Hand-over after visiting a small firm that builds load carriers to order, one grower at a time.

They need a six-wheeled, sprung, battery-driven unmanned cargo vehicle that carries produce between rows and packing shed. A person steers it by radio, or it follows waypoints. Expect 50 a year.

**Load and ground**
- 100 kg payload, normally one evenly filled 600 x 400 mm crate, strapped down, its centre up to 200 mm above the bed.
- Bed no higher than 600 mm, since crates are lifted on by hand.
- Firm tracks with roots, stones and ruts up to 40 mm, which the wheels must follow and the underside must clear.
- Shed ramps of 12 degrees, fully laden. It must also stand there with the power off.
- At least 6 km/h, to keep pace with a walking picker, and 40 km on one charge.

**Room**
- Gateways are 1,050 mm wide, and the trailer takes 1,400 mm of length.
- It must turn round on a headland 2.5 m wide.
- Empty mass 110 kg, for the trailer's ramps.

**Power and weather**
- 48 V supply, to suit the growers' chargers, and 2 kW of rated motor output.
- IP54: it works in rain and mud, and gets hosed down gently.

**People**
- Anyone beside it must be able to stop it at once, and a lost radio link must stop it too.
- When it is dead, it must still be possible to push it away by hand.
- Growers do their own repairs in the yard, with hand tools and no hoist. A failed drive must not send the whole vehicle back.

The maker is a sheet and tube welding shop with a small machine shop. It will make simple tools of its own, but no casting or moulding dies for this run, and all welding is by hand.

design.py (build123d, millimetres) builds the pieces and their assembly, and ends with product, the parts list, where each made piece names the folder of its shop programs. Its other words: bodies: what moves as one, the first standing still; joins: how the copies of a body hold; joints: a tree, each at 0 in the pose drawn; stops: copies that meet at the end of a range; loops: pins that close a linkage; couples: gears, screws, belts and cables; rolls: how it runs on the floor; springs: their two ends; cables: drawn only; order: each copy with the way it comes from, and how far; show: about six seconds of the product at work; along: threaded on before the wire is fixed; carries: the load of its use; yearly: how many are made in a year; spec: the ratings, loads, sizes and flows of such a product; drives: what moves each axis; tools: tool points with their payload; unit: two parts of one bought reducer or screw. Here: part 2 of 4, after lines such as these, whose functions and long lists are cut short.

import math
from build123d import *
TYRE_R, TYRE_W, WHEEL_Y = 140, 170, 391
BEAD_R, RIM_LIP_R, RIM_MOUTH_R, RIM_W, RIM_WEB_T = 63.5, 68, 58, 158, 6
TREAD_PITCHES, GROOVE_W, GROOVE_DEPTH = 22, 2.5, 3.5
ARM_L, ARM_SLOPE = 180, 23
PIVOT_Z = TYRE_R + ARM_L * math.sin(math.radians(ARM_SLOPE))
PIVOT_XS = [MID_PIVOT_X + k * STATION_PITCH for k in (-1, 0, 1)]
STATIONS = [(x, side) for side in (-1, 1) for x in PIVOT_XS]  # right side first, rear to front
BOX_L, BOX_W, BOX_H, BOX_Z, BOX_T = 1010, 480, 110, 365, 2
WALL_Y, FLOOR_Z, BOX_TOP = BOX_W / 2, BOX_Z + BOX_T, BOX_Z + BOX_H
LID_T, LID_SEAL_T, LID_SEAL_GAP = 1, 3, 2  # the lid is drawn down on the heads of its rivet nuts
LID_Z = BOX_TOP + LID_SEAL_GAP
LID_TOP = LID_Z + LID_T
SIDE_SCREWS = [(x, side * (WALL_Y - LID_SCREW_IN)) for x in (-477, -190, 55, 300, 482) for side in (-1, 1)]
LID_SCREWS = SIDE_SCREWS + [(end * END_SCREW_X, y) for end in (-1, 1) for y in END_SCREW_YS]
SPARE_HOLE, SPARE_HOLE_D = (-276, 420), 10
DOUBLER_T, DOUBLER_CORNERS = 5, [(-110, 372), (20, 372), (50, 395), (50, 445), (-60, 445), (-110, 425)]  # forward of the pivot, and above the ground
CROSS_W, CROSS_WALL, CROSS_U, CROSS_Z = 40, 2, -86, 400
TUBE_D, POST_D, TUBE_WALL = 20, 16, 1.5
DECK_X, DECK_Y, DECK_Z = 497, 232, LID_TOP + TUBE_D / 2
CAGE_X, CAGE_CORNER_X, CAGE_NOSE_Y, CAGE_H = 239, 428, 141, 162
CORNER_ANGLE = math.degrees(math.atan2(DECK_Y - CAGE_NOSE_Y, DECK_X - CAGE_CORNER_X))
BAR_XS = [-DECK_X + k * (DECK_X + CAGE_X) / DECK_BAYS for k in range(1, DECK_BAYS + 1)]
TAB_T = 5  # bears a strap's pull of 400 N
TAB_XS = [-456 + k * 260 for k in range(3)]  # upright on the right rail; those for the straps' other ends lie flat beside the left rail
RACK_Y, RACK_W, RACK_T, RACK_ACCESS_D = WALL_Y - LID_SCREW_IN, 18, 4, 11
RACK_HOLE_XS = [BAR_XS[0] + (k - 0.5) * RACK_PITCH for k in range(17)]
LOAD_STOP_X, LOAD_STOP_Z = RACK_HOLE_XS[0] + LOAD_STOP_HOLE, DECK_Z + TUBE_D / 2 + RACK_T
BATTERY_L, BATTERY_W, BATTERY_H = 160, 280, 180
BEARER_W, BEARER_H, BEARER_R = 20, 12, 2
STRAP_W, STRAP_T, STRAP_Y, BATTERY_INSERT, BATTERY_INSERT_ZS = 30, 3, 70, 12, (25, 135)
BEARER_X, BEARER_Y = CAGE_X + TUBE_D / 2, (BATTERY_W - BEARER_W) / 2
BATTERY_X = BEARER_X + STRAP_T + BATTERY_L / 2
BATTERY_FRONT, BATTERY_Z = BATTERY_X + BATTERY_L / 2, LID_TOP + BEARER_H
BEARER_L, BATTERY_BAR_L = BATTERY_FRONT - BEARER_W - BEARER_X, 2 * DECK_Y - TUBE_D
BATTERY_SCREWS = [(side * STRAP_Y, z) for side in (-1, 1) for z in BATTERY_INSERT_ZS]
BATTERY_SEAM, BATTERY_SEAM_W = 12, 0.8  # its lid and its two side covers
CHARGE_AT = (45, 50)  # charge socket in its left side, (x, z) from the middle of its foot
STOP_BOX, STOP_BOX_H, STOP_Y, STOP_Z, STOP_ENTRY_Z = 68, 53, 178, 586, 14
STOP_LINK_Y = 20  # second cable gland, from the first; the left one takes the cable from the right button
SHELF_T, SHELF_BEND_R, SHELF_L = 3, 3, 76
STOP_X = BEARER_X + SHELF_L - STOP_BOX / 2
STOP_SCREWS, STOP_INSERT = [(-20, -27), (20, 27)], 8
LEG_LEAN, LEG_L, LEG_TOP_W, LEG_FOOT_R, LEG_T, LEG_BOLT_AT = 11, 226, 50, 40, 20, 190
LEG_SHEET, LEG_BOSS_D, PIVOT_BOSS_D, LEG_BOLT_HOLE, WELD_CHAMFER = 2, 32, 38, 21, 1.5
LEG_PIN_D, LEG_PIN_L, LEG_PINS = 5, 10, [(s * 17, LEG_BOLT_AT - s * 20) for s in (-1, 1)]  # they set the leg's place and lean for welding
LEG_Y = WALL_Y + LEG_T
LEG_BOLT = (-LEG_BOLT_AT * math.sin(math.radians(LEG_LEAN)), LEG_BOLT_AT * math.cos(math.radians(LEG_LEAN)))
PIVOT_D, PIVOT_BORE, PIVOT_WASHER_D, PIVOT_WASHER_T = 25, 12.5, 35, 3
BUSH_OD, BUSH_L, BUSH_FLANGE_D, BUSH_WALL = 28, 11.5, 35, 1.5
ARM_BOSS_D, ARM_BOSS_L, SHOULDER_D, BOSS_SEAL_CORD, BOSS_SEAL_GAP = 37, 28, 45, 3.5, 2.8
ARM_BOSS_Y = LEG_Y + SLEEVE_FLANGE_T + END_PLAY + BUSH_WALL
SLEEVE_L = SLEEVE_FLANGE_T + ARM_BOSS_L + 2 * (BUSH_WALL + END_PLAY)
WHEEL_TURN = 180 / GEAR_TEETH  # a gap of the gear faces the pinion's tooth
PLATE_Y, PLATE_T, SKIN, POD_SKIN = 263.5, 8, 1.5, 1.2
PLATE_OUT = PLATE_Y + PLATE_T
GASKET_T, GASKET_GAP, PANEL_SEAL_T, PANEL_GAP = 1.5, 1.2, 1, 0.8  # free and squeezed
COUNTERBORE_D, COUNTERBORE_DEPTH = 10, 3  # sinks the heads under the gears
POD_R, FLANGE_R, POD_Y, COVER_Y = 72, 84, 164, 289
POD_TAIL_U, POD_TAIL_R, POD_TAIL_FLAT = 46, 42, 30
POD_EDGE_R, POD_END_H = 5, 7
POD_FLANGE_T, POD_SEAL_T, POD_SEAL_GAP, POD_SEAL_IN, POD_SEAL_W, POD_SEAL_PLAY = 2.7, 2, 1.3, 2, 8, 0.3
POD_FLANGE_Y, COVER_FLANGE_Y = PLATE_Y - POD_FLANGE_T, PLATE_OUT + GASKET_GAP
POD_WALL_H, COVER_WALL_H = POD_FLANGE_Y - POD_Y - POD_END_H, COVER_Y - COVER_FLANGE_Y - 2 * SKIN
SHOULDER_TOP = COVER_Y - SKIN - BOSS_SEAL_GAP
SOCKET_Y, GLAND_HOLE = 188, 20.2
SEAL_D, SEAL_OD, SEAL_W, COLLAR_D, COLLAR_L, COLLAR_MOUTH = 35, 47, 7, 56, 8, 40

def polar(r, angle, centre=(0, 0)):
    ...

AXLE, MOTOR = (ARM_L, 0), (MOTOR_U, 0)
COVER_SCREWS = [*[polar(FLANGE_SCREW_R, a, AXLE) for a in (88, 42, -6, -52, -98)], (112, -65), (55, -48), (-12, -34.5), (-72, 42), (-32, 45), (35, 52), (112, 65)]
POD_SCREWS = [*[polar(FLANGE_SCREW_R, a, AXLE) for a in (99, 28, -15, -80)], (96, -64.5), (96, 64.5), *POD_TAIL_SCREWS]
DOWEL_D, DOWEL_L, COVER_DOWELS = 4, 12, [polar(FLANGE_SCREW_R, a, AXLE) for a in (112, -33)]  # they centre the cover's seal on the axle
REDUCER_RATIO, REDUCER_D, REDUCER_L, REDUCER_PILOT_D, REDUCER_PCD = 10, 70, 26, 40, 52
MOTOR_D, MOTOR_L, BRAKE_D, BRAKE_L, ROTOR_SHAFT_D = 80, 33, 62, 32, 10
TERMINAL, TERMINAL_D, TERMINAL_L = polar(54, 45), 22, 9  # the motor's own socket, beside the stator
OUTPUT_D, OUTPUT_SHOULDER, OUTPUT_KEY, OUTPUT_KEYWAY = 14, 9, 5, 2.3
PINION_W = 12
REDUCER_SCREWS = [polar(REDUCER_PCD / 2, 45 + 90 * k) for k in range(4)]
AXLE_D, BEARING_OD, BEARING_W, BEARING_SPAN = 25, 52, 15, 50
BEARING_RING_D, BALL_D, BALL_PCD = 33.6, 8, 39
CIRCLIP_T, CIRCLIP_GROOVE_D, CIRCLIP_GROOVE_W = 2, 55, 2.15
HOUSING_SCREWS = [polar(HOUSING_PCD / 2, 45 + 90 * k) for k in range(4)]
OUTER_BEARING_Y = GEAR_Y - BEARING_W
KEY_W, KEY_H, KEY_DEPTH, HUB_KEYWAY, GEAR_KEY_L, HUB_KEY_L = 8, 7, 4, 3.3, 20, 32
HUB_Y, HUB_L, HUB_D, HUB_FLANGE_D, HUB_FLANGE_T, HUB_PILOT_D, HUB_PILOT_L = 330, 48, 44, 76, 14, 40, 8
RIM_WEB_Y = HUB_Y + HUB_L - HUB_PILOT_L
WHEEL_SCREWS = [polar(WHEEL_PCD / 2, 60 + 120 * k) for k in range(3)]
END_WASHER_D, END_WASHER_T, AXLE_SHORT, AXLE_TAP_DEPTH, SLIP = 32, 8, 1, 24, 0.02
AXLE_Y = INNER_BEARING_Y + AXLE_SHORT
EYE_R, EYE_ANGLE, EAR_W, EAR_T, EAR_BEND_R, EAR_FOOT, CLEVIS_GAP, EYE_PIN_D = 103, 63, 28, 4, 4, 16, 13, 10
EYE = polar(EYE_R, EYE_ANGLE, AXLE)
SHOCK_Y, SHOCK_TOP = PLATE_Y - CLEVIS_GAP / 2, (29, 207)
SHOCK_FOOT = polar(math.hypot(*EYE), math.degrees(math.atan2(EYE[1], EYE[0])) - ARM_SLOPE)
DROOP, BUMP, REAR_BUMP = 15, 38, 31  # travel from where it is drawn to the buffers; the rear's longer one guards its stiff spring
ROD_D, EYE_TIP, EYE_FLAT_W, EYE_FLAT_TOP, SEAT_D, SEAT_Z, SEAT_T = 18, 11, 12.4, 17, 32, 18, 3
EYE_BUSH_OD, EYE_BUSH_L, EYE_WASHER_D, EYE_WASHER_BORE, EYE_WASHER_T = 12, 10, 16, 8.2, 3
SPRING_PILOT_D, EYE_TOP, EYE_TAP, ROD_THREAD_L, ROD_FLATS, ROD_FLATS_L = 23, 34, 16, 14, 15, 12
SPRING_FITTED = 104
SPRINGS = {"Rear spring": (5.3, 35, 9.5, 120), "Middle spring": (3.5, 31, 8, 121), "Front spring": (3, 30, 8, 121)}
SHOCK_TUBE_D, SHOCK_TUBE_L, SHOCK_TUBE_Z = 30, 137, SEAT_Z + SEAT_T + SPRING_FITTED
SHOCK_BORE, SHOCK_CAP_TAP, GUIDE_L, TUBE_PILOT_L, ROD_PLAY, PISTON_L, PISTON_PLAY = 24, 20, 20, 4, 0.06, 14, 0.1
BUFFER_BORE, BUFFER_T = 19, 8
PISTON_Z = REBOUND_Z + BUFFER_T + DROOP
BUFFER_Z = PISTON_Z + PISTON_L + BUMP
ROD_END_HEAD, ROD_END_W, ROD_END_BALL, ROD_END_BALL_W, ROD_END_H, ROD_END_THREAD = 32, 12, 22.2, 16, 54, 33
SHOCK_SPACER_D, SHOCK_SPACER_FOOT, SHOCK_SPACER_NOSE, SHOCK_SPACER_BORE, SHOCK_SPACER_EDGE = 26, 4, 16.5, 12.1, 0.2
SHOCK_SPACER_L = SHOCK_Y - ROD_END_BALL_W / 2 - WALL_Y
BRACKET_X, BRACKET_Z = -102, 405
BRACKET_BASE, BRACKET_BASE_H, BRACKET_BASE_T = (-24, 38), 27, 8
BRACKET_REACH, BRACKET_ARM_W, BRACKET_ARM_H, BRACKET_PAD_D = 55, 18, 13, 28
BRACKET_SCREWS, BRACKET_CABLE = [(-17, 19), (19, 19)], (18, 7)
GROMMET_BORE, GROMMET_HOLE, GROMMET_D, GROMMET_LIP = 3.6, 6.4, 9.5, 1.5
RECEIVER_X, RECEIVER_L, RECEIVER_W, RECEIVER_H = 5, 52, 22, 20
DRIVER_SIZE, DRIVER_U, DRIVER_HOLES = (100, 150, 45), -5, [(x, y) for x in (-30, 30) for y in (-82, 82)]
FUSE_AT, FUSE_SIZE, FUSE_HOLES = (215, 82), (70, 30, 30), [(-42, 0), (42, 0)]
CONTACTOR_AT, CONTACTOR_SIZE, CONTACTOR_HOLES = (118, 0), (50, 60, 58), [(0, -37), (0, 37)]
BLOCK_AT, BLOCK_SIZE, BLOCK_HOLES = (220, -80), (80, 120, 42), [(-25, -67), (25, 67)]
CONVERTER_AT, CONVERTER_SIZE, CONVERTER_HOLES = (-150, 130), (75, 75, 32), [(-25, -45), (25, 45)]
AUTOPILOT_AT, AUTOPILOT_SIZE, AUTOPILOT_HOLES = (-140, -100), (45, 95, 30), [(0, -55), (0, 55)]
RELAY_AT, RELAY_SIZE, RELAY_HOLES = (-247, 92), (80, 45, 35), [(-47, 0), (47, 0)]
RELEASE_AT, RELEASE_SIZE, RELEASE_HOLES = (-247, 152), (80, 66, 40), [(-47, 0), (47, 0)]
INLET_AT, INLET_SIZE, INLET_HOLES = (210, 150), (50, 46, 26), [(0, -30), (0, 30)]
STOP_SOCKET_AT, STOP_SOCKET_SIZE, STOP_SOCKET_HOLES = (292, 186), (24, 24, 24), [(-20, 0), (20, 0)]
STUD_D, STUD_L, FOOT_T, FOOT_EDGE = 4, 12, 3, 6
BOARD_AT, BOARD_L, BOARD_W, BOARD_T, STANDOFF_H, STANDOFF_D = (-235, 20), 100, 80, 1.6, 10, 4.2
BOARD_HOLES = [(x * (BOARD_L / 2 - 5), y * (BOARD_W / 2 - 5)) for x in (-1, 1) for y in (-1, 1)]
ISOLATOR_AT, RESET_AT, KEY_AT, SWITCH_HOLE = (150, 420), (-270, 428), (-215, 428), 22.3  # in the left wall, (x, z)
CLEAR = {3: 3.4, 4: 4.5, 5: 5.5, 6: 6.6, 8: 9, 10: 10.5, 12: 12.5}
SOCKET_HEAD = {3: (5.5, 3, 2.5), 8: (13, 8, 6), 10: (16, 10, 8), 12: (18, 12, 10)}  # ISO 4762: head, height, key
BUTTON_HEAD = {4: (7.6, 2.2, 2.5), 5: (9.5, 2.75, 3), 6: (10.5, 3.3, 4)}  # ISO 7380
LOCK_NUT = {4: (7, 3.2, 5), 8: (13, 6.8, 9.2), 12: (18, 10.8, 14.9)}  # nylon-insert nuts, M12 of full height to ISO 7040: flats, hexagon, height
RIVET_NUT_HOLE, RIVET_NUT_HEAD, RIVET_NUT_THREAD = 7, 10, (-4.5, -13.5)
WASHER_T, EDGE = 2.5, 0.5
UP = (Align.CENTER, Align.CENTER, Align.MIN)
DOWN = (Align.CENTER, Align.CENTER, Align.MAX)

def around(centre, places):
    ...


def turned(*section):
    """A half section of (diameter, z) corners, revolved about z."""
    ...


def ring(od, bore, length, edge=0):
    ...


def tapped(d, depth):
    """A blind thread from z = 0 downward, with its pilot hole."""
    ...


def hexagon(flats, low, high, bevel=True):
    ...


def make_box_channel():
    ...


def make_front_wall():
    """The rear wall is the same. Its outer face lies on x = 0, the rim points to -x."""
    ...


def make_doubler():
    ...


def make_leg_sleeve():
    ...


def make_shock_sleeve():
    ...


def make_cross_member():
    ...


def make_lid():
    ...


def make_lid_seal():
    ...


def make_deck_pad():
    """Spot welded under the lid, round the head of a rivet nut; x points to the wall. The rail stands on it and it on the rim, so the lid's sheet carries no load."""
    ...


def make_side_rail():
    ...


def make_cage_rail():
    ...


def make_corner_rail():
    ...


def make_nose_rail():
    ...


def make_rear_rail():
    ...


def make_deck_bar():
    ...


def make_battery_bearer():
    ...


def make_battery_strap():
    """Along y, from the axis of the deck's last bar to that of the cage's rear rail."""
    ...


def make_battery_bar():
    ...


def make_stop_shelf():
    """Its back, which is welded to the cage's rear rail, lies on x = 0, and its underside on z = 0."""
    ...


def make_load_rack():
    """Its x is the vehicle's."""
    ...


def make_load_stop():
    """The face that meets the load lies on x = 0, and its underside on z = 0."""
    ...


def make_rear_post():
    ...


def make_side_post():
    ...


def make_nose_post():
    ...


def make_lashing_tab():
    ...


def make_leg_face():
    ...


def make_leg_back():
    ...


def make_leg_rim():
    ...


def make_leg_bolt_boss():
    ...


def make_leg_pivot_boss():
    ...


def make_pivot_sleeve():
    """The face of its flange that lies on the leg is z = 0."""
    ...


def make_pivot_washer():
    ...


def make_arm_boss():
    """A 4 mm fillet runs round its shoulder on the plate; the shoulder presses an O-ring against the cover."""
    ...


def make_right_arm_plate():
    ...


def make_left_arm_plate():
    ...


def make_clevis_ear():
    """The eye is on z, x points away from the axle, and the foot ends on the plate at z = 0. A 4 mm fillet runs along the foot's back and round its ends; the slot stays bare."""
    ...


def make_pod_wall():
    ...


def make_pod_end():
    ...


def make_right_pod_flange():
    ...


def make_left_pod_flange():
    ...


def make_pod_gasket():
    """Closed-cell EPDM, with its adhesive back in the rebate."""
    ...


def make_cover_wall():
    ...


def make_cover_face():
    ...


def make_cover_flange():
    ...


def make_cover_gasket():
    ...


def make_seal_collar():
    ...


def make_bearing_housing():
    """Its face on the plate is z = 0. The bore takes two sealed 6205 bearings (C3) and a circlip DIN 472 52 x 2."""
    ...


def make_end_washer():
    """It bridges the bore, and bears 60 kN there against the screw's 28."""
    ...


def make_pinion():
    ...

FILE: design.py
# ---------------------------------------------------------------- shock


def make_shock_eye():
    """Lower eye and spring seat; the damper's rod screws into it."""
    seat = SEAT_Z + SEAT_T
    with BuildPart() as eye:
        add(turned(
            (0, -EYE_TIP), (ROD_D - 2, -EYE_TIP), (ROD_D, 1 - EYE_TIP), (ROD_D, SEAT_Z), (SEAT_D, SEAT_Z), (SEAT_D, seat),
            (SPRING_PILOT_D, seat), (SPRING_PILOT_D, EYE_TOP - 1), (SPRING_PILOT_D - 2, EYE_TOP), (0, EYE_TOP)))
        with Locations((0, 0, EYE_TOP)):
            add(tapped(12, EYE_TAP), mode=Mode.SUBTRACT)
        with Locations(*[(0, s * (EYE_FLAT_W + ROD_D) / 2, EYE_FLAT_TOP) for s in (-1, 1)]):
            Box(ROD_D, ROD_D, EYE_TIP + EYE_FLAT_TOP, align=DOWN, mode=Mode.SUBTRACT)
        Cylinder(EYE_BUSH_OD / 2, ROD_D, rotation=(90, 0, 0), mode=Mode.SUBTRACT)  # H7 for a wrapped bush 10 x 12
    return eye.part


def make_eye_washer():
    return ring(EYE_WASHER_D, EYE_WASHER_BORE, EYE_WASHER_T)  # seats on the screw's shoulder, and lifts the nut off its neck


def spring(name):
    wire, outer = SPRINGS[name][:2]
    return ring(outer, outer - 2 * wire, SPRING_FITTED)


def make_rear_spring():
    return spring("Rear spring")


def make_middle_spring():
    return spring("Middle spring")


def make_front_spring():
    return spring("Front spring")


def make_shock_spacer():
    """Its wide foot lies on the wall, its nose on the rod end's ball."""
    bore, edge, top = SHOCK_SPACER_BORE, SHOCK_SPACER_EDGE, SHOCK_SPACER_L
    return turned((bore + 2 * edge, 0), (SHOCK_SPACER_D - 2 * edge, 0), (SHOCK_SPACER_D, edge), (SHOCK_SPACER_D, SHOCK_SPACER_FOOT), (SHOCK_SPACER_NOSE, top),
                  (bore + 2 * edge, top), (bore, top - edge), (bore, edge))


# ---------------------------------------------------------------- receiver bracket and safety board


def make_receiver_bracket():
    """Its back lies on y = 0, the arm points to -y."""
    with BuildPart() as bracket:
        with BuildSketch(Plane.XZ):
            with Locations((sum(BRACKET_BASE) / 2, BRACKET_BASE_H / 2)):
                Rectangle(BRACKET_BASE[1] - BRACKET_BASE[0], BRACKET_BASE_H)
        extrude(amount=BRACKET_BASE_T)
        with BuildSketch():
            Rectangle(BRACKET_ARM_W, BRACKET_REACH, align=(Align.CENTER, Align.MAX))
            with Locations((0, -BRACKET_REACH)):
                Circle(BRACKET_PAD_D / 2)
                Circle(CLEAR[5] / 2, mode=Mode.SUBTRACT)
        extrude(amount=BRACKET_ARM_H)
        roots = [e for e in bracket.edges().filter_by(Axis.Z) if abs(abs(e.center().X) - BRACKET_ARM_W / 2) < 0.01 and e.center().Y < -1]
        fillet(roots, 3)
        for places, d, depth in (
            (BRACKET_SCREWS, CLEAR[5], BRACKET_BASE_T),
            (BRACKET_SCREWS, RIVET_NUT_HEAD + 0.5, LID_SEAL_GAP),
            ([BRACKET_CABLE], CLEAR[4], BRACKET_BASE_T),
            ([BRACKET_CABLE], GROMMET_D + 0.5, GROMMET_LIP + 0.25),
        ):
            with BuildSketch(Plane.XZ), Locations(*places):
                Circle(d / 2)
            extrude(amount=depth, mode=Mode.SUBTRACT)
    return bracket.part


def make_safety_board():
    with BuildPart() as board:
        with BuildSketch():
            Rectangle(BOARD_L, BOARD_W)
            with Locations(*BOARD_HOLES):
                Circle(3.2 / 2, mode=Mode.SUBTRACT)
        extrude(amount=BOARD_T)
    return board.part


# ---------------------------------------------------------------- bought: wheel

# Half of the tyre's outside, as (radius, distance from its middle): crown, shoulder, sidewall, bead
TYRE_CROWN = [(TYRE_R, 0), (139, 22), (135.5, 46)]
TYRE_SHOULDER = [TYRE_CROWN[-1], (128.5, 63), (116, 76)]
TYRE_SIDE = [TYRE_SHOULDER[-1], (95, TYRE_W / 2), (76, 82)]
TYRE_BEAD = [TYRE_SIDE[-1], (75, 83.5), (72, 83), (69, 78), (RIM_LIP_R, 75), (BEAD_R, 75), (BEAD_R, 64)]
TYRE_INSIDE = [TYRE_BEAD[-1], (80, 74), (104, 75), (123, 56), (131, 24), (132, 0)]
TYRE_RINGS, TYRE_RING_R = (0.15, 0.6), 0.6  # moulded rings, by their place along the sidewall
# Grooves of one pitch and side, as (radius, distance from the middle, degrees round); the arrows point the way that it rolls
GROOVES = [
    [(139.9, 3, 0), (139.4, 17, 15), (138, 32, 27), (135.5, 46, 35.5), (128.5, 63, 41.5), (120, 73, 42.5)],
    [(139.7, 11, 17.5), (138.9, 24, 29.5), (137, 38, 39.5), (133.5, 52, 46.5), (126, 66.5, 50.5)],
]


def groove(path, side):
    points = [Vector(*polar(r, angle), side * z) for r, z, angle in path]
    line = Edge.make_spline(points)
    sections = []
    for point, (r, z, angle) in zip(points, path):
        out = Vector(*polar(1, angle), side * (z / 68) ** 3)
        along = line.tangent_at(point)
        plane = Plane(point, x_dir=out - along * out.dot(along), z_dir=along)
        sections.append(Wire.make_rect(2 * GROOVE_DEPTH, GROOVE_W, plane))
    return Solid.make_loft(sections)


def make_tyre():
    with BuildPart() as tyre:
        with BuildSketch(Plane.XZ):
            with BuildLine():
                ThreePointArc((TYRE_CROWN[-1][0], -TYRE_CROWN[-1][1]), TYRE_CROWN[0], TYRE_CROWN[-1])
                Spline(*[(r, -z) for r, z in TYRE_INSIDE[:-1]], *TYRE_INSIDE[::-1])
                for s in (-1, 1):
                    for arc in (TYRE_SHOULDER, TYRE_SIDE):
                        ThreePointArc(*[(r, s * z) for r, z in arc])
                    Polyline(*[(r, s * z) for r, z in TYRE_BEAD])
            make_face()
            for s in (-1, 1):
                sidewall = Edge.make_three_point_arc(*[(r, s * z) for r, z in TYRE_SIDE])
                with Locations(*[sidewall @ at for at in TYRE_RINGS]):
                    Circle(TYRE_RING_R)
        revolve(axis=Axis.Z)
        pitch = 360 / TREAD_PITCHES
        cutters = [(groove(path, side), side) for path in GROOVES for side in (-1, 1)]
        add([c.rotate(Axis.Z, pitch * (k + side / 8)) for c, side in cutters for k in range(TREAD_PITCHES)], mode=Mode.SUBTRACT, clean=False)
    return tyre.part


VALVE_Z, RIM_WELL_R = 25, 52


def make_rim():
    """Its middle is z = 0, the deep dish opens to +z."""
    half, web = RIM_W / 2, RIM_WEB_Y - WHEEL_Y
    edge = [(RIM_WELL_R + 3, 35), (BEAD_R, 55), (BEAD_R, 75), (RIM_LIP_R, 75), (RIM_LIP_R, half - 1), (RIM_LIP_R - 1, half),
            (RIM_MOUTH_R + 3, half), (RIM_MOUTH_R, half - 3), (RIM_MOUTH_R + 2, 57), (RIM_WELL_R, 36)]
    dish = [(RIM_WELL_R, web + 16), (RIM_WELL_R - 10, web + RIM_WEB_T), (HUB_PILOT_D / 2, web + RIM_WEB_T), (HUB_PILOT_D / 2, web), (RIM_WELL_R, web)]
    with BuildPart() as rim:
        add(turned(*[(2 * r, z) for r, z in edge + dish + [(r, -z) for r, z in edge[::-1]]]))
        with Locations(*WHEEL_SCREWS):
            Cylinder(8.5 / 2, RIM_W, mode=Mode.SUBTRACT)
        with Locations((RIM_WELL_R, 0, VALVE_Z)):
            Cylinder(4, 20, rotation=(0, 90, 0), mode=Mode.SUBTRACT)
    return rim.part


def make_valve():
    return turned((0, -3), (8, -3), (8, 4), (6, 7), (6, 11), (8, 11), (8, 18), (0, 18))




def make_shock_tube():
    """The spring's seat is z = 0; the rod's guide lies behind it."""
    low, room, top = -TUBE_PILOT_L, BUFFER_Z + BUFFER_T - SHOCK_TUBE_Z, SHOCK_TUBE_L
    with BuildPart() as body:
        add(turned(
            (ROD_D, low), (SPRING_PILOT_D - 2, low), (SPRING_PILOT_D, low + 1), (SPRING_PILOT_D, 0), (SEAT_D, 0), (SEAT_D, 2), (SHOCK_TUBE_D, 3),
            (SHOCK_TUBE_D, top - 1), (SHOCK_TUBE_D - 2, top), (0, top), (0, room), (SHOCK_BORE, room), (SHOCK_BORE, GUIDE_L), (ROD_D, GUIDE_L)))
        with Locations((0, 0, top)):
            add(tapped(12, SHOCK_CAP_TAP), mode=Mode.SUBTRACT)  # for the rod end
    return body.part


def make_shock_rod():
    """With its piston, and with spanner flats above its M12 end."""
    rod, piston, tip, top = ROD_D - ROD_PLAY, SHOCK_BORE - PISTON_PLAY, EYE_TOP - ROD_THREAD_L, PISTON_Z + PISTON_L
    with BuildPart() as piece:
        add(turned((0, tip), (10, tip), (12, tip + 1), (12, EYE_TOP), (rod, EYE_TOP), (rod, PISTON_Z), (piston, PISTON_Z), (piston, top), (0, top)))
        with Locations(*[(s * (ROD_FLATS + ROD_D) / 2, 0, EYE_TOP + 2) for s in (-1, 1)]):
            Box(ROD_D, ROD_D, ROD_FLATS_L, align=UP, mode=Mode.SUBTRACT)
    return piece.part


def make_shock_buffer():
    return ring(SHOCK_BORE, BUFFER_BORE, BUFFER_T)


def make_rear_buffer():
    return ring(SHOCK_BORE, BUFFER_BORE, BUFFER_T + BUMP - REAR_BUMP)


# ---------------------------------------------------------------- bought: gear motor, its mounting face on z = 0

MOTOR_FRONT = -REDUCER_L
MOTOR_BACK = MOTOR_FRONT - MOTOR_L
BRAKE_BACK = MOTOR_BACK - BRAKE_L
OUTPUT_END = OUTPUT_SHOULDER + PINION_W


def make_reducer():
    with BuildPart() as reducer:
        add(turned(
            (REDUCER_D, MOTOR_FRONT), (REDUCER_D, 0), (REDUCER_PILOT_D - 2 * SLIP, 0), (REDUCER_PILOT_D - 2 * SLIP, 3), (REDUCER_PILOT_D - 1, 3.5),
            (20, 3.5), (20, -11), (56, -11), (56, MOTOR_FRONT)))
        with Locations(*REDUCER_SCREWS):
            Cylinder(5 / 2, 9, align=DOWN, mode=Mode.SUBTRACT)  # tapped M5
    return reducer.part


def make_reducer_output():
    """Planet carrier and shaft, with its key and a groove for a circlip DIN 471 14 x 1."""
    with BuildPart() as output:
        add(turned(
            (0, -15), (14, -15), (14, -24), (54, -24), (54, -11.1), (19.94, -11.1), (19.94, OUTPUT_SHOULDER), (OUTPUT_D, OUTPUT_SHOULDER), (OUTPUT_D, OUTPUT_END),
            (13.4, OUTPUT_END), (13.4, OUTPUT_END + 1.1), (OUTPUT_D, OUTPUT_END + 1.1), (OUTPUT_D, OUTPUT_END + 1.7), (13.4, OUTPUT_END + 2), (0, OUTPUT_END + 2)))
        with BuildSketch(Plane.YZ):
            with Locations((0, OUTPUT_SHOULDER + PINION_W / 2)):
                SlotOverall(PINION_W - 1, OUTPUT_KEY, rotation=90)
        extrude(amount=OUTPUT_D / 2 + 2)
    return output.part


TERMINAL_Z = MOTOR_FRONT - 1 - TERMINAL_L


def make_motor_stator():
    front, back, bore = MOTOR_FRONT, MOTOR_BACK, ROTOR_SHAFT_D + 0.06
    with BuildPart() as stator:
        add(turned(
            (MOTOR_D, back + 1), (MOTOR_D, front - 1), (MOTOR_D - 2, front), (bore, front), (bore, front - 4), (74, front - 4), (74, front - 9), (49, front - 9),
            (49, back + 9), (74, back + 9), (74, back + 4), (bore, back + 4), (bore, back), (MOTOR_D - 2, back)))
        with BuildSketch(Plane.XY.offset(TERMINAL_Z)):
            SlotCenterPoint([0.95 * v for v in TERMINAL], TERMINAL, TERMINAL_D)
        extrude(amount=TERMINAL_L)
        with Locations((*TERMINAL, TERMINAL_Z)):
            Cylinder(MOTOR_PLUG[0] / 2, PLUG_THREAD[1], align=DOWN)
    return stator.part


def make_motor_rotor():
    """Magnet drum, with the sun gear at its front and the brake's disc on its tail."""
    front, back, shaft = MOTOR_FRONT, MOTOR_BACK, ROTOR_SHAFT_D
    return turned(
        (0, -16), (shaft, -16), (shaft, front - 4.1), (16, front - 4.1), (16, front - 8), (48, front - 8), (48, back + 8), (16, back + 8), (16, back + 4.1),
        (shaft, back + 4.1), (shaft, back - 0.2), (48, back - 0.2), (48, back - 5), (shaft, back - 5), (shaft, back - 14), (0, back - 14))


def make_motor_brake():
    back = MOTOR_BACK
    return turned((BRAKE_D, back), (BRAKE_D, BRAKE_BACK + 1), (BRAKE_D - 2, BRAKE_BACK), (0, BRAKE_BACK), (0, back - 20), (16, back - 20), (16, back - 5.2), (52, back - 5.2), (52, back))


# ---------------------------------------------------------------- bought: standard parts


def shank(d, length):
    return turned((0, 0), (d, 0), (d, 0.12 * d - length), (0.76 * d, -length), (0, -length))


def make_socket_screw(d, length):
    head, height, key = SOCKET_HEAD[d]
    with BuildPart() as screw:
        add(turned((0, 0), (head, 0), (head, 0.9 * height), (head - 0.2 * height, height), (0, height)))
        add(shank(d, length))
        add(hexagon(key, 0.45 * height, height, False), mode=Mode.SUBTRACT)
    return screw.part


def make_button_screw(d, length):
    head, height, key = BUTTON_HEAD[d]
    with BuildPart() as screw:
        Cylinder(head / 2, height, align=UP)
        fillet(screw.edges().group_by(Axis.Z)[-1], 0.85 * height)
        add(shank(d, length))
        add(hexagon(key, 0.4 * height, height, False), mode=Mode.SUBTRACT)
    return screw.part


def make_leg_bolt():
    with BuildPart() as bolt:
        add(hexagon(30, 0, 12.5))
        add(shank(20, 45))
    return bolt.part


EYE_PIN_L, EYE_PIN_THREAD, EYE_PIN_NECK = PLATE_T + CLEVIS_GAP + EAR_T, 13, 2.8


def make_eye_pin():
    """Shoulder screw ISO 7379; its shoulder ends on z = 0."""
    top, neck, tip = EYE_PIN_L, -EYE_PIN_NECK, -EYE_PIN_THREAD
    with BuildPart() as pin:
        add(turned(
            (0, top + 7), (14.72, top + 7), (16, top + 6.36), (16, top), (9.4, top), (9.4, top - 2), (EYE_PIN_D, top - 2), (EYE_PIN_D, 0.3), (9.4, 0),
            (6.25, 0), (6.25, neck), (8, neck), (8, tip + 0.75), (6.5, tip), (0, tip)))
        add(hexagon(5, top + 2.8, top + 7, False), mode=Mode.SUBTRACT)
    return pin.part


def make_nut(d, flats, height):
    with BuildPart() as nut:
        add(hexagon(flats, 0, height))
        Cylinder(d / 2, height, align=UP, mode=Mode.SUBTRACT)
    return nut.part


def make_lock_nut(d):
    flats, low, height = LOCK_NUT[d]
    with BuildPart() as nut:
        add(make_nut(d, flats, low))
        add(turned((d, low), (0.94 * flats, low), (0.8 * flats, height), (d, height)))
    return nut.part


def make_rivet_nut():
    """As it is once set: the head on z = 0, the collar folded behind the sheet."""
    (mouth, end), hole, head = RIVET_NUT_THREAD, RIVET_NUT_HOLE, LID_SEAL_GAP
    return turned((5.6, head), (RIVET_NUT_HEAD, head), (RIVET_NUT_HEAD, 0), (hole, 0), (hole, -BOX_T), (9.5, -BOX_T), (9.5, -BOX_T - 1.4), (6.9, -BOX_T - 1.4),
                  (6.9, end - 2), (6, end - 2.5), (0, end - 2.5), (0, end - 1), (5, end - 1), (5, mouth), (5.6, mouth))


def make_dowel():
    return turned((0, 0), (DOWEL_D - 0.8, 0), (DOWEL_D, 0.4), (DOWEL_D, DOWEL_L - 0.4), (DOWEL_D - 0.8, DOWEL_L), (0, DOWEL_L))


def make_leg_pin():
    with BuildPart() as pin:
        add(ring(LEG_PIN_D, LEG_PIN_D - 2, LEG_PIN_L))
        chamfer(pin.edges().filter_by(GeomType.CIRCLE).group_by(SortBy.RADIUS)[-1], EDGE)
        Box(LEG_PIN_D, 0.5, LEG_PIN_L, align=(Align.MIN, Align.CENTER, Align.MIN), mode=Mode.SUBTRACT)
    return pin.part


def make_unit_stud():
    return turned((0, 0), (STUD_D, 0), (STUD_D, STUD_L - 0.48), (STUD_D - 0.9, STUD_L), (0, STUD_L))


def make_standoff():
    return turned((0, 0), (STANDOFF_D, 0), (STANDOFF_D, STANDOFF_H), (3, STANDOFF_H), (3, STANDOFF_H - 6), (0, STANDOFF_H - 6))


def make_boss_seal():
    with BuildPart() as seal:
        Torus((ARM_BOSS_D + BOSS_SEAL_CORD) / 2, BOSS_SEAL_CORD / 2)
    return seal.part


def make_key(length):
    with BuildPart() as key:
        with BuildSketch():
            SlotOverall(length, KEY_W)
        extrude(amount=KEY_H)
        chamfer(key.faces().sort_by(Axis.Z)[0].edges() + key.faces().sort_by(Axis.Z)[-1].edges(), 0.3)
    return key.part


def make_pivot_bush():
    return turned((PIVOT_D, BUSH_WALL), (BUSH_FLANGE_D, BUSH_WALL), (BUSH_FLANGE_D, 0), (BUSH_OD, 0), (BUSH_OD, BUSH_WALL - BUSH_L), (PIVOT_D, BUSH_WALL - BUSH_L))


def make_bearing_inner():
    with BuildPart() as inner:
        add(ring(BEARING_RING_D, AXLE_D, BEARING_W))
        with Locations((0, 0, BEARING_W / 2)):
            Torus(BALL_PCD / 2, BALL_D / 2 + SLIP, mode=Mode.SUBTRACT)  # raceway
    return inner.part


def make_bearing_outer():
    with BuildPart() as outer:
        add(ring(BEARING_OD, BEARING_RING_D + 0.5, BEARING_W, 0.3))
        with Locations((0, 0, BEARING_W / 2)):
            Torus(BALL_PCD / 2, BALL_D / 2)
    return outer.part


def circlip(outer, inner, t, gap, lug):
    """An open ring, with a lug on each side of its gap; lug: their distance from the axis."""
    with BuildPart() as clip:
        with BuildSketch():
            Circle(outer / 2)
            Circle(inner / 2, mode=Mode.SUBTRACT)
            with Locations(*[polar(lug, s * math.degrees(math.asin(0.95 * gap / lug)) - 90) for s in (-1, 1)]):
                Circle(0.43 * gap)
                Circle(0.2 * gap, mode=Mode.SUBTRACT)
            Rectangle(gap, outer, align=(Align.CENTER, Align.MAX), mode=Mode.SUBTRACT)
        extrude(amount=t)
    return clip.part


def make_bore_circlip():
    return circlip(CIRCLIP_GROOVE_D, 47, CIRCLIP_T, 7.6, 23.5)


def make_shaft_circlip():
    return circlip(17.4, 13.4, 1, 3.3, 8.8)


def make_shaft_seal():
    """Its air side is z = 0."""
    d, od, w = SEAL_D, SEAL_OD, SEAL_W
    return turned((od - 1, 0), (od, 0.7), (od, w - 0.7), (od - 1, w), (od - 4.5, w), (od - 4.5, 2), (d + 4.2, 2), (d + 5, w - 0.4), (d + 3, w - 0.4), (d, 5), (d + 2.8, 1.6), (d, 0.7), (d, 0.3), (d + 3, 0))


def make_rod_end_body():
    with BuildPart() as body:
        Cylinder(ROD_END_HEAD / 2, ROD_END_W, rotation=(90, 0, 0))
        fillet(body.edges().filter_by(GeomType.CIRCLE), 1.8)
        add(turned((0, -13.5), (14, -13.5), (13.5, -18), (12, ROD_END_THREAD - ROD_END_H), (12, 1.75 - ROD_END_H), (9.5, -ROD_END_H), (0, -ROD_END_H)))
        Sphere(ROD_END_BALL / 2 + 0.03, mode=Mode.SUBTRACT)
    return body.part


def make_rod_end_ball():
    with BuildPart() as ball:
        Sphere(ROD_END_BALL / 2)
        Box(ROD_END_BALL, ROD_END_BALL_W, ROD_END_BALL, mode=Mode.INTERSECT)
        Cylinder(12 / 2, ROD_END_BALL_W, rotation=(90, 0, 0), mode=Mode.SUBTRACT)
    return ball.part


def make_hole_plug():
    return turned((0, 1.5), (11, 1.5), (13, 1), (13, 0), (SPARE_HOLE_D, 0), (SPARE_HOLE_D, -BOX_T), (10.8, -BOX_T - 0.4), (9, -9), (7.8, -9), (7.8, 0), (0, 0))


def make_grommet():
    half = [(GROMMET_BORE, GROMMET_LIP), (GROMMET_D - 1, GROMMET_LIP), (GROMMET_D, GROMMET_LIP - 0.5), (GROMMET_D, 0), (GROMMET_HOLE, 0)]
    return turned(*half, *[(d, -BOX_T - z) for d, z in half[::-1]])


# ---------------------------------------------------------------- bought: electrics

GLAND_THREAD, LOCKNUT_H, PLUG_THREAD = 7, 5, (4, 13)
GLANDS = {16: (19, 23, 6.4), 20: (24, 27, 11.4)}  # by thread: flats, height, bore as tightened
LOCKNUT_FLATS = {16: 20, 20: 24, 25: 30}
POD_PLUG, MOTOR_PLUG, BATTERY_PLUG, STOP_PLUG = (23, 52), (17, 38), (30, 45), (16, 36)  # coupling thread, and the height of the plug's end


def make_gland(d):
    flats, height, bore = GLANDS[d]
    with BuildPart() as gland:
        add(turned((0, -GLAND_THREAD), (d, -GLAND_THREAD), (d, 14), (flats - 1, 14), (flats - 1, height - 5), (flats - 6, height), (0, height)))
        add(hexagon(flats, PANEL_GAP, 5.5))
        add(hexagon(flats, 6.5, 15))
        Cylinder(bore / 2, 3 * height, mode=Mode.SUBTRACT)
    return gland.part


def make_socket(d, coupling):
    top = PLUG_THREAD[1]
    with BuildPart() as socket:
        add(turned((0, -GLAND_THREAD), (d, -GLAND_THREAD), (d, PANEL_GAP), (coupling + 4, PANEL_GAP), (coupling + 4, 3), (coupling, 3), (coupling, top), (0, top)))
        with BuildSketch(Plane.XY.offset(top)):
            Circle(coupling / 2 - 2)
            with Locations((coupling / 2 - 2, 0)):
                Rectangle(4, 3, mode=Mode.SUBTRACT)  # its key
        extrude(amount=-8, mode=Mode.SUBTRACT)
    return socket.part


def make_plug(coupling, end):
    low, high = PLUG_THREAD
    return turned((0, high), (coupling, high), (coupling, low), (coupling + 5, low), (coupling + 5, 17), (coupling + 1, 18), (coupling + 1, end - 8), (coupling - 5, end), (0, end))


def cased(size, holes, ribs=0):
    """A unit in its case, standing on z = 0 on a foot with holes for M4; ribs: cooling fins on its top."""
    foot = [max(size[k], 2 * (abs(holes[0][k]) + FOOT_EDGE)) for k in (0, 1)]
    with BuildPart() as unit:
        with BuildSketch():
            RectangleRounded(*foot, 3)
            with Locations(*holes):
                Circle(CLEAR[4] / 2, mode=Mode.SUBTRACT)
        extrude(amount=FOOT_T)
        with BuildSketch():
            RectangleRounded(*size[:2], 3)
        extrude(amount=size[2])
        if ribs:
            with Locations((0, 0, size[2])), GridLocations(0, 7, 1, ribs):
                Box(size[0], 4, 12, mode=Mode.SUBTRACT)
    return unit.part


def make_motor_driver():
    return cased(DRIVER_SIZE, DRIVER_HOLES, 9)


def make_main_fuse():
    return cased(FUSE_SIZE, FUSE_HOLES)


def make_contactor():
    with BuildPart() as contactor:
        add(cased(CONTACTOR_SIZE, CONTACTOR_HOLES))
        chamfer(contactor.edges().group_by(Axis.Z)[-1], 2)
    return contactor.part


def make_fuse_block():
    with BuildPart() as block:
        add(cased(BLOCK_SIZE, BLOCK_HOLES))
        with Locations((0, 0, BLOCK_SIZE[2])), GridLocations(0, 25, 1, 4):
            Box(20, 6, 6, align=UP)  # blade fuses
    return block.part

def make_converter():
    return cased(CONVERTER_SIZE, CONVERTER_HOLES, 7)


def make_safety_relay():
    return cased(RELAY_SIZE, RELAY_HOLES)


def make_release_battery():
    return cased(RELEASE_SIZE, RELEASE_HOLES)


INLET_MOUTH, INLET_PLUG_L = (20, 38, 16), 42  # the plug's tongue, and the length that stands out
INLET_FACE, INLET_Z = INLET_SIZE[0] / 2, INLET_SIZE[2] / 2 + 2


def inlet_tongue():
    """One corner is cut off, so that it goes in one way only; a bead on it clicks in."""
    length, w, h = INLET_MOUTH
    with BuildPart() as tongue:
        with Locations((INLET_FACE, 0, INLET_Z)):
            Box(length, w, h, align=(Align.MAX, Align.CENTER, Align.CENTER))
        chamfer(tongue.edges().filter_by(Axis.X).group_by(Axis.Z)[-1].sort_by(Axis.Y)[-1], 5)
        with Locations((INLET_FACE - length / 2, 0, INLET_Z + h / 2 - 1)):
            Cylinder(1.5, w / 3, rotation=(90, 0, 0))
    return tongue.part


def make_power_socket():
    with BuildPart() as socket:
        add(cased(INLET_SIZE, INLET_HOLES))
        add(inlet_tongue(), mode=Mode.SUBTRACT)
    return socket.part


def make_power_plug():
    with BuildPart() as plug:
        with Locations((INLET_FACE, 0, INLET_Z)):
            Box(INLET_PLUG_L, INLET_SIZE[1], INLET_SIZE[2] - 4, align=(Align.MIN, Align.CENTER, Align.CENTER))
        fillet(plug.edges().filter_by(Axis.X), 3)
        add(inlet_tongue())
    return plug.part


def make_stop_socket():
    with BuildPart() as socket:
        add(cased(STOP_SOCKET_SIZE, STOP_SOCKET_HOLES))
        with Locations((0, 0, STOP_SOCKET_SIZE[2])):
            Cylinder(STOP_PLUG[0] / 2, PLUG_THREAD[1], align=UP)
    return socket.part


def make_autopilot():
    with BuildPart() as autopilot:
        add(cased(AUTOPILOT_SIZE, AUTOPILOT_HOLES))
        with Locations((0, 0, AUTOPILOT_SIZE[2])):
            Box(38, 38, 12, align=UP)  # the damped sensor cube
    return autopilot.part


def make_battery():
    with BuildPart() as battery:
        Box(BATTERY_L, BATTERY_W, BATTERY_H, align=UP)
        fillet(battery.edges().filter_by(Axis.Z), 3)
        chamfer(battery.edges().group_by(Axis.Z)[-1], 1.5)
        with BuildSketch(Plane.XY.offset(BATTERY_H - BATTERY_SEAM)):
            Rectangle(BATTERY_L + 2, BATTERY_W + 2)
            RectangleRounded(BATTERY_L - 1.5, BATTERY_W - 1.5, 2.5, mode=Mode.SUBTRACT)
        extrude(amount=BATTERY_SEAM_W, mode=Mode.SUBTRACT)
        with Locations(*[(x * BATTERY_L / 2, y * (BATTERY_W / 2 - BATTERY_SEAM), 0) for x in (-1, 1) for y in (-1, 1)]):
            Box(1.5, BATTERY_SEAM_W, BATTERY_H - BATTERY_SEAM, align=UP, mode=Mode.SUBTRACT)
        with Locations(Pos(CHARGE_AT[0], BATTERY_W / 2, CHARGE_AT[1]) * Rot(-90, 0, 0)):
            add(turned((0, 0), (24, 0), (24, 2), (20, 2), (20, 11), (18, 12), (0, 12)))  # with its cap on
        with BuildSketch(Plane.YZ.offset(-BATTERY_L / 2)), Locations(*BATTERY_SCREWS):
            Circle(6 / 2)  # closed M6 inserts
        extrude(amount=BATTERY_INSERT, mode=Mode.SUBTRACT)
    return battery.part


def make_receiver():
    with BuildPart() as receiver:
        with Locations((RECEIVER_X, 0, 0)):
            Box(RECEIVER_L, RECEIVER_W, RECEIVER_H, align=UP)
        chamfer(receiver.edges(), 3.5)
        Cylinder(5 / 2, 10, align=UP, mode=Mode.SUBTRACT)  # M5 insert
    return receiver.part


SWITCH_THREAD, SWITCH_SOCKET = 13, 4


def make_stop_button():
    with BuildPart() as button:
        add(turned((0, -SWITCH_THREAD), (22, -SWITCH_THREAD), (22, 0), (29.5, 0), (29.5, 11), (18, 11), (18, 20), (40, 20), (40, 39), (0, 39)))
        fillet(button.edges().group_by(Axis.Z)[-1], 9)
    return button.part


def make_stop_box():
    with BuildPart() as box:
        with BuildSketch():
            RectangleRounded(STOP_BOX, STOP_BOX, 5)
        extrude(amount=STOP_BOX_H)
        fillet(box.edges().group_by(Axis.Z)[-1], 2)
        with Locations((0, 0, STOP_BOX_H)):
            Cylinder(22 / 2, SWITCH_THREAD, align=DOWN, mode=Mode.SUBTRACT)
        with Locations(*STOP_SCREWS):
            Cylinder(4 / 2, STOP_INSERT, align=UP, mode=Mode.SUBTRACT)  # M4 inserts
        with Locations(*[Pos(STOP_BOX / 2, y, STOP_ENTRY_Z) * Rot(0, 90, 0) for y in (0, STOP_LINK_Y)]):
            add(hexagon(15, 0, 9))  # its own cable glands
    return box.part


def panel_knob(grip=None):
    """The head of a 22 mm panel switch, with a grip (length, width, height) to turn, or else a button."""
    with BuildPart() as knob:
        add(turned((0, -SWITCH_THREAD), (22, -SWITCH_THREAD), (22, 0), (32, 0), (32, 6), (28, 9), (0, 9)))
        with BuildSketch(Plane.XY.offset(9)):
            SlotOverall(*grip[:2]) if grip else Circle(11)
        extrude(amount=grip[2] if grip else 2)
    return knob.part


def contacts(size):
    """The block that screws on the barrel of a panel switch."""
    with BuildPart() as block:
        with Locations((0, 0, SWITCH_SOCKET - SWITCH_THREAD)):
            Box(*size, align=DOWN)
            Cylinder(22 / 2, SWITCH_SOCKET, align=DOWN, mode=Mode.SUBTRACT)
        fillet(block.edges().filter_by(Axis.Z), 2)
    return block.part


SWITCH_BLOCK, ISOLATOR_BLOCK, ISOLATOR_GRIP, KEY_GRIP = (38, 30, 38), (48, 48, 34), (38, 9, 13), (22, 3, 24)
BLOCK_FRONT = SWITCH_THREAD - SWITCH_SOCKET - PANEL_GAP  # behind the panel's outer face


# ---------------------------------------------------------------- places


def leg_frame(x):
    return upright(x) * Rot(0, 0, LEG_LEAN)


def arm_frame(x):
    return upright(x) * Rot(0, 0, -ARM_SLOPE)


def wheel_frame(x):
    return arm_frame(x) * Pos(*AXLE) * Rot(0, 0, WHEEL_TURN)


def upright(x):
    """At a pivot, on the centre plane: x forward, y up, z to the right side."""
    return Pos(x, 0, PIVOT_Z) * Rot(90, 0, 0)


def spot(frame, side, at, y, way=1, turn=0):
    """At y outward on one side, with z pointing outward (way 1) or inward (-1)."""
    return frame * Pos(*at, -side * y) * Rot(0, 0, turn) * Rot(180 * (side * way > 0), 0, 0)


def six(piece, frame, y, places=((0, 0),), way=1, turn=0):
    """Copies at every station."""
    return [spot(frame(x), side, at, y, way, turn) * piece for x, side in STATIONS for at in places]


def six_flat(piece, frame, y, t):
    """Sheet pieces lie the same way up on both sides, from y to y + t."""
    return [frame(x) * Pos(0, 0, y if side < 0 else -y - t) * piece for x, side in STATIONS]


SHOCK_WAY = Vector(SHOCK_TOP[0] - SHOCK_FOOT[0], 0, SHOCK_TOP[1] - SHOCK_FOOT[1]).normalized()


def on_shock(x, side, z):
    foot = Vector(x + SHOCK_FOOT[0], side * SHOCK_Y, PIVOT_Z + SHOCK_FOOT[1])
    return Plane(foot + SHOCK_WAY * z, x_dir=Vector(0, 1, 0).cross(SHOCK_WAY), z_dir=SHOCK_WAY).location


def six_shocks(piece, z):
    return [on_shock(x, side, z) * piece for x, side in STATIONS]


def shock_pairs(piece, z, *xs):
    return [on_shock(x, side, z) * piece for x in xs for side in (-1, 1)]


def socket_place(x, side):
    return spot(arm_frame(x), side, (POD_TAIL_U, 0), SOCKET_Y) * Rot(0, -90, 0)


def key_place(x, side, z):
    return spot(wheel_frame(x), side, (AXLE_D / 2 - KEY_DEPTH, 0), AXLE_Y + z) * Rot(0, 90, 0)


def rail_place(x, y, z, heading, side):
    """A rail of the right half runs forward with the deck on its left; on the left half it lies upside down."""
    return Pos(x, side * y, z) * Rot(0, 0, -side * heading) * Rot(180 * (side > 0), 0, 0)


def pad_place(x, y):
    way = (0, math.copysign(1, y), 0) if (x, y) in SIDE_SCREWS else (math.copysign(1, x), 0, 0)
    return Plane((x, y, BOX_TOP), x_dir=way, z_dir=(0, 0, 1)).location


def post_place(x, y, way):
    """Upright, with its first cope along the rail that heads this way."""
    return Plane((x, y, DECK_Z), x_dir=(0, 0, 1), z_dir=(*polar(1, way), 0)).location


SQUEEZED = Pos(0, 0, (PANEL_GAP - PANEL_SEAL_T) / 2)  # a flat seal on a panel
LEVELS, SIDES, FLIP = (DECK_Z, DECK_Z + CAGE_H), (-1, 1), Rot(180, 0, 0)
BRACKET_PLACE = Pos(BRACKET_X, -WALL_Y, BRACKET_Z)
STOP_PLACES = [Pos(STOP_X, s * STOP_Y, STOP_Z) for s in SIDES]
RESET_PLACE, ISOLATOR_PLACE, KEY_PLACE = SWITCH_PLACES = [Pos(x, WALL_Y + PANEL_GAP, z) * Rot(-90, 0, 0) for x, z in (RESET_AT, ISOLATOR_AT, KEY_AT)]
INSIDE_Y = WALL_Y - BOX_T - DOUBLER_T

if __name__ == "__main__":
    side_rail, cage_rail, corner_rail, nose_rail, rear_rail = make_side_rail(), make_cage_rail(), make_corner_rail(), make_nose_rail(), make_rear_rail()
    deck_bar, bearer, tab, cross_member = make_deck_bar(), make_battery_bearer(), make_lashing_tab(), make_cross_member()
    rear_post, side_post, nose_post, deck_pad = make_rear_post(), make_side_post(), make_nose_post(), make_deck_pad()
    end_wall, pivot_washer, pivot_bush, end_washer = make_front_wall(), make_pivot_washer(), make_pivot_bush(), make_end_washer()
    inner_ring, outer_ring, driver = make_bearing_inner(), make_bearing_outer(), make_motor_driver()
    right_plate, left_plate, strap = make_right_arm_plate(), make_left_arm_plate(), make_battery_strap()
    right_flange, left_flange = make_right_pod_flange(), make_left_pod_flange()
    flange_screw, screw_m5, bracket_screw, battery_screw = make_button_screw(4, 8), make_button_screw(5, 16), make_button_screw(5, 20), make_button_screw(6, 12)
    axle_screw, board_screw, rivet_nut, unit_stud, unit_nut = make_socket_screw(10, 30), make_socket_screw(3, 6), make_rivet_nut(), make_unit_stud(), make_lock_nut(4)
    gland, gland_nut, switch_nut, standoff = make_gland(20), make_nut(20, LOCKNUT_FLATS[20], LOCKNUT_H), ring(29, 22, 6), make_standoff()
    switch_seal, gland_seal, buffer, motor_plug = ring(29, 22, PANEL_SEAL_T), ring(24, 20, PANEL_SEAL_T), make_shock_buffer(), make_plug(*MOTOR_PLUG)
    socket, plug, pod_wall, valve, tyre = make_socket(20, POD_PLUG[0]), make_plug(*POD_PLUG), make_pod_wall(), make_valve(), make_tyre()
    eye_bush, gear_key, hub_key = ring(EYE_BUSH_OD, EYE_PIN_D + SLIP, EYE_BUSH_L), make_key(GEAR_KEY_L), make_key(HUB_KEY_L)
    stop_shelf, stop_box, stop_button, load_rack = make_stop_shelf(), make_stop_box(), make_stop_button(), make_load_rack()
    assembly = Compound(children=[
        Pos() * make_box_channel(),  # Box channel-1
        Pos(BOX_L / 2, 0, 0) * end_wall,  # Front wall-1
        Pos(-BOX_L / 2, 0, 0) * Rot(0, 0, 180) * end_wall,  # Rear wall-1
        *six_flat(make_doubler(), upright, INSIDE_Y, DOUBLER_T),  # Doubler
        *[Pos(x + CROSS_U, 0, CROSS_Z) * Rot(0, 0, 90) * cross_member for x in PIVOT_XS],  # Cross member
        *six(make_leg_sleeve(), upright, WALL_Y, [LEG_BOLT]),  # Leg sleeve
        *six(make_shock_sleeve(), upright, WALL_Y, [SHOCK_TOP]),  # Shock sleeve
        *[Pos(x, y, BOX_TOP) * rivet_nut for x, y in LID_SCREWS],  # Lid nut
        Plane.XZ.offset(WALL_Y).location * Pos(*SPARE_HOLE) * make_hole_plug(),  # Hole plug-1
        Pos(0, 0, BOX_TOP - (LID_SEAL_T - LID_SEAL_GAP) / 2) * make_lid_seal(),  # Lid seal-1
        Pos(0, 0, LID_Z) * make_lid(),  # Lid-1
        *[pad_place(x, y) * deck_pad for x, y in LID_SCREWS],  # Deck pad
        *[Pos(x, y, LID_TOP) * screw_m5 for x, y in LID_SCREWS],  # Lid screw
        *[rail_place(-DECK_X, DECK_Y, DECK_Z, 0, s) * side_rail for s in SIDES],  # Side rail
        *[rail_place(CAGE_X, DECK_Y, LEVELS[1], 0, s) * cage_rail for s in SIDES],  # Cage rail
        *[rail_place(CAGE_CORNER_X, DECK_Y, z, CORNER_ANGLE, s) * corner_rail for z in LEVELS for s in SIDES],  # Corner rail
        *[rail_place(DECK_X, CAGE_NOSE_Y, z, 90, -1) * nose_rail for z in LEVELS],  # Nose rail
        *[rail_place(x, DECK_Y, z, 90, -1) * Rot(180, 0, 0) * rear_rail for x, z in zip((-DECK_X, CAGE_X), LEVELS)],  # Rear rail
        *[Pos(x, -DECK_Y, DECK_Z) * Rot(0, 0, 90) * Rot(90, 0, 0) * deck_bar for x in BAR_XS],  # Deck bar
        *[Pos(BEARER_X, s * BEARER_Y, BATTERY_Z - BEARER_H / 2) * bearer for s in SIDES],  # Battery bearer
        Pos(BATTERY_FRONT - BEARER_W / 2, -BATTERY_BAR_L / 2, BATTERY_Z - BEARER_H / 2) * Rot(0, 0, 90) * make_battery_bar(),  # Battery bar-1
        *[post_place(CAGE_X, s * DECK_Y, 0) * rear_post for s in SIDES],  # Rear post
        *[post_place(CAGE_CORNER_X, s * DECK_Y, min(0, -s * CORNER_ANGLE)) * side_post for s in SIDES],  # Side post
        *[post_place(DECK_X, s * CAGE_NOSE_Y, min(-s * 90, -s * CORNER_ANGLE)) * nose_post for s in SIDES],  # Nose post
        *[Pos(x, TAB_T / 2 - DECK_Y, DECK_Z + TUBE_D / 2) * Rot(90, 0, 0) * tab for x in TAB_XS],  # Lashing tab
        *[Pos(x, DECK_Y + TUBE_D / 2, DECK_Z - TAB_T / 2) * tab for x in TAB_XS],  # Lashing tab
        *[Pos(0, s * RACK_Y, DECK_Z + TUBE_D / 2) * load_rack for s in SIDES],  # Load rack
        Pos(LOAD_STOP_X, 0, LOAD_STOP_Z) * Rot(0, 0, 180) * make_load_stop(),  # Load stop-1
        *[Pos(RACK_HOLE_XS[0], s * RACK_Y, LOAD_STOP_Z + SHELF_T) * battery_screw for s in SIDES],  # Load stop screw
        *[Pos(BEARER_X, s * STOP_Y, STOP_Z - SHELF_T) * stop_shelf for s in SIDES],  # Stop shelf
        *[Plane.YZ.offset(BEARER_X).location * Pos(s * STRAP_Y, DECK_Z) * strap for s in SIDES],  # Battery strap
        Pos(BATTERY_X, 0, BATTERY_Z) * make_battery(),  # Battery-1
        *[Pos(BEARER_X, y, BATTERY_Z + z) * Rot(0, -90, 0) * battery_screw for y, z in BATTERY_SCREWS],  # Battery screw
        *six(make_leg_pin(), leg_frame, INSIDE_Y, LEG_PINS),  # Leg pin
        *six_flat(make_leg_back(), leg_frame, WALL_Y, LEG_SHEET),  # Leg back
        *six_flat(make_leg_face(), leg_frame, LEG_Y - LEG_SHEET, LEG_SHEET),  # Leg face
        *six_flat(make_leg_rim(), leg_frame, WALL_Y + LEG_SHEET, LEG_T - 2 * LEG_SHEET),  # Leg rim
        *six(make_leg_bolt_boss(), upright, WALL_Y, [LEG_BOLT]),  # Leg bolt boss
        *six(make_leg_pivot_boss(), upright, WALL_Y),  # Leg pivot boss
        *six(make_leg_bolt(), upright, LEG_Y, [LEG_BOLT], turn=-15),  # Leg bolt
        *six(make_pivot_sleeve(), upright, LEG_Y),  # Pivot sleeve
        *six(pivot_washer, upright, LEG_Y + SLEEVE_L),  # Pivot washer
        *six(pivot_washer, upright, WALL_Y, way=-1),  # Pivot washer
        *six(make_socket_screw(12, 80), upright, LEG_Y + SLEEVE_L + PIVOT_WASHER_T),  # Pivot bolt
        *six(make_lock_nut(12), upright, WALL_Y - PIVOT_WASHER_T, way=-1),  # Pivot nut
        *[arm_frame(x) * Pos(0, 0, PLATE_Y) * right_plate for x in PIVOT_XS],  # Right arm plate
        *[arm_frame(x) * Pos(0, 0, -PLATE_OUT) * left_plate for x in PIVOT_XS],  # Left arm plate
        *six(make_arm_boss(), arm_frame, ARM_BOSS_Y),  # Arm boss
        *six(make_clevis_ear(), arm_frame, PLATE_Y, [EYE], turn=EYE_ANGLE),  # Clevis ear
        *six(pivot_bush, arm_frame, ARM_BOSS_Y + ARM_BOSS_L),  # Pivot bush
        *six(pivot_bush, arm_frame, ARM_BOSS_Y, way=-1),  # Pivot bush
        *six(make_boss_seal(), arm_frame, SHOULDER_TOP + BOSS_SEAL_GAP / 2),  # Boss seal
        *six(make_dowel(), arm_frame, PLATE_Y, COVER_DOWELS),  # Cover dowel
        *six_flat(make_cover_gasket(), arm_frame, PLATE_OUT - (GASKET_T - GASKET_GAP) / 2, GASKET_T),  # Cover gasket
        *six_flat(make_cover_flange(), arm_frame, COVER_FLANGE_Y, SKIN),  # Cover flange
        *six_flat(make_cover_wall(), arm_frame, COVER_FLANGE_Y + SKIN, COVER_WALL_H),  # Cover wall
        *six_flat(make_cover_face(), arm_frame, COVER_Y - SKIN, SKIN),  # Cover face
        *six(make_seal_collar(), wheel_frame, COVER_Y),  # Seal collar
        *six(make_shaft_seal(), wheel_frame, COVER_Y + SEAL_W, way=-1),  # Shaft seal
        *six(flange_screw, arm_frame, COVER_FLANGE_Y + SKIN, COVER_SCREWS),  # Cover screw
        *six_flat(make_pod_gasket(), arm_frame, PLATE_Y - (POD_SEAL_T + POD_SEAL_GAP) / 2, POD_SEAL_T),  # Pod gasket
        *[arm_frame(x) * Pos(0, 0, POD_FLANGE_Y) * right_flange for x in PIVOT_XS],  # Right pod flange
        *[arm_frame(x) * Pos(0, 0, -PLATE_Y) * left_flange for x in PIVOT_XS],  # Left pod flange
        *six(pod_wall, arm_frame, POD_Y + POD_END_H),  # Pod wall
        *six(make_pod_end(), arm_frame, POD_Y),  # Pod end
        *six(flange_screw, arm_frame, POD_FLANGE_Y, POD_SCREWS, -1),  # Pod screw
        *[socket_place(*station) * socket for station in STATIONS],  # Pod socket
        *[socket_place(*station) * Pos(0, 0, -POD_SKIN) * FLIP * gland_nut for station in STATIONS],  # Socket nut
        *[socket_place(*station) * SQUEEZED * gland_seal for station in STATIONS],  # Socket seal
        *[socket_place(*station) * plug for station in STATIONS],  # Pod plug
        *six(make_reducer(), arm_frame, PLATE_Y, [MOTOR]),  # Reducer
        *six(make_reducer_output(), arm_frame, PLATE_Y, [MOTOR]),  # Reducer output
        *six(make_motor_stator(), arm_frame, PLATE_Y, [MOTOR]),  # Motor stator
        *six(make_motor_rotor(), arm_frame, PLATE_Y, [MOTOR]),  # Motor rotor
        *six(make_motor_brake(), arm_frame, PLATE_Y, [MOTOR]),  # Motor brake
        *[spot(arm_frame(x), side, MOTOR, PLATE_Y) * Pos(*TERMINAL, TERMINAL_Z) * FLIP * motor_plug for x, side in STATIONS],  # Motor plug
        *six(make_button_screw(5, 12), arm_frame, PLATE_OUT - COUNTERBORE_DEPTH, around(MOTOR, REDUCER_SCREWS)),  # Reducer screw
        *six(make_pinion(), arm_frame, PLATE_Y + OUTPUT_SHOULDER, [MOTOR]),  # Pinion
        *six(make_shaft_circlip(), arm_frame, PLATE_Y + OUTPUT_END, [MOTOR]),  # Pinion circlip
        *six(make_bearing_housing(), arm_frame, PLATE_Y, [AXLE]),  # Bearing housing
        *six(screw_m5, arm_frame, PLATE_OUT - COUNTERBORE_DEPTH, around(AXLE, HOUSING_SCREWS)),  # Housing screw
        *six(outer_ring, wheel_frame, OUTER_BEARING_Y),  # Bearing outer ring
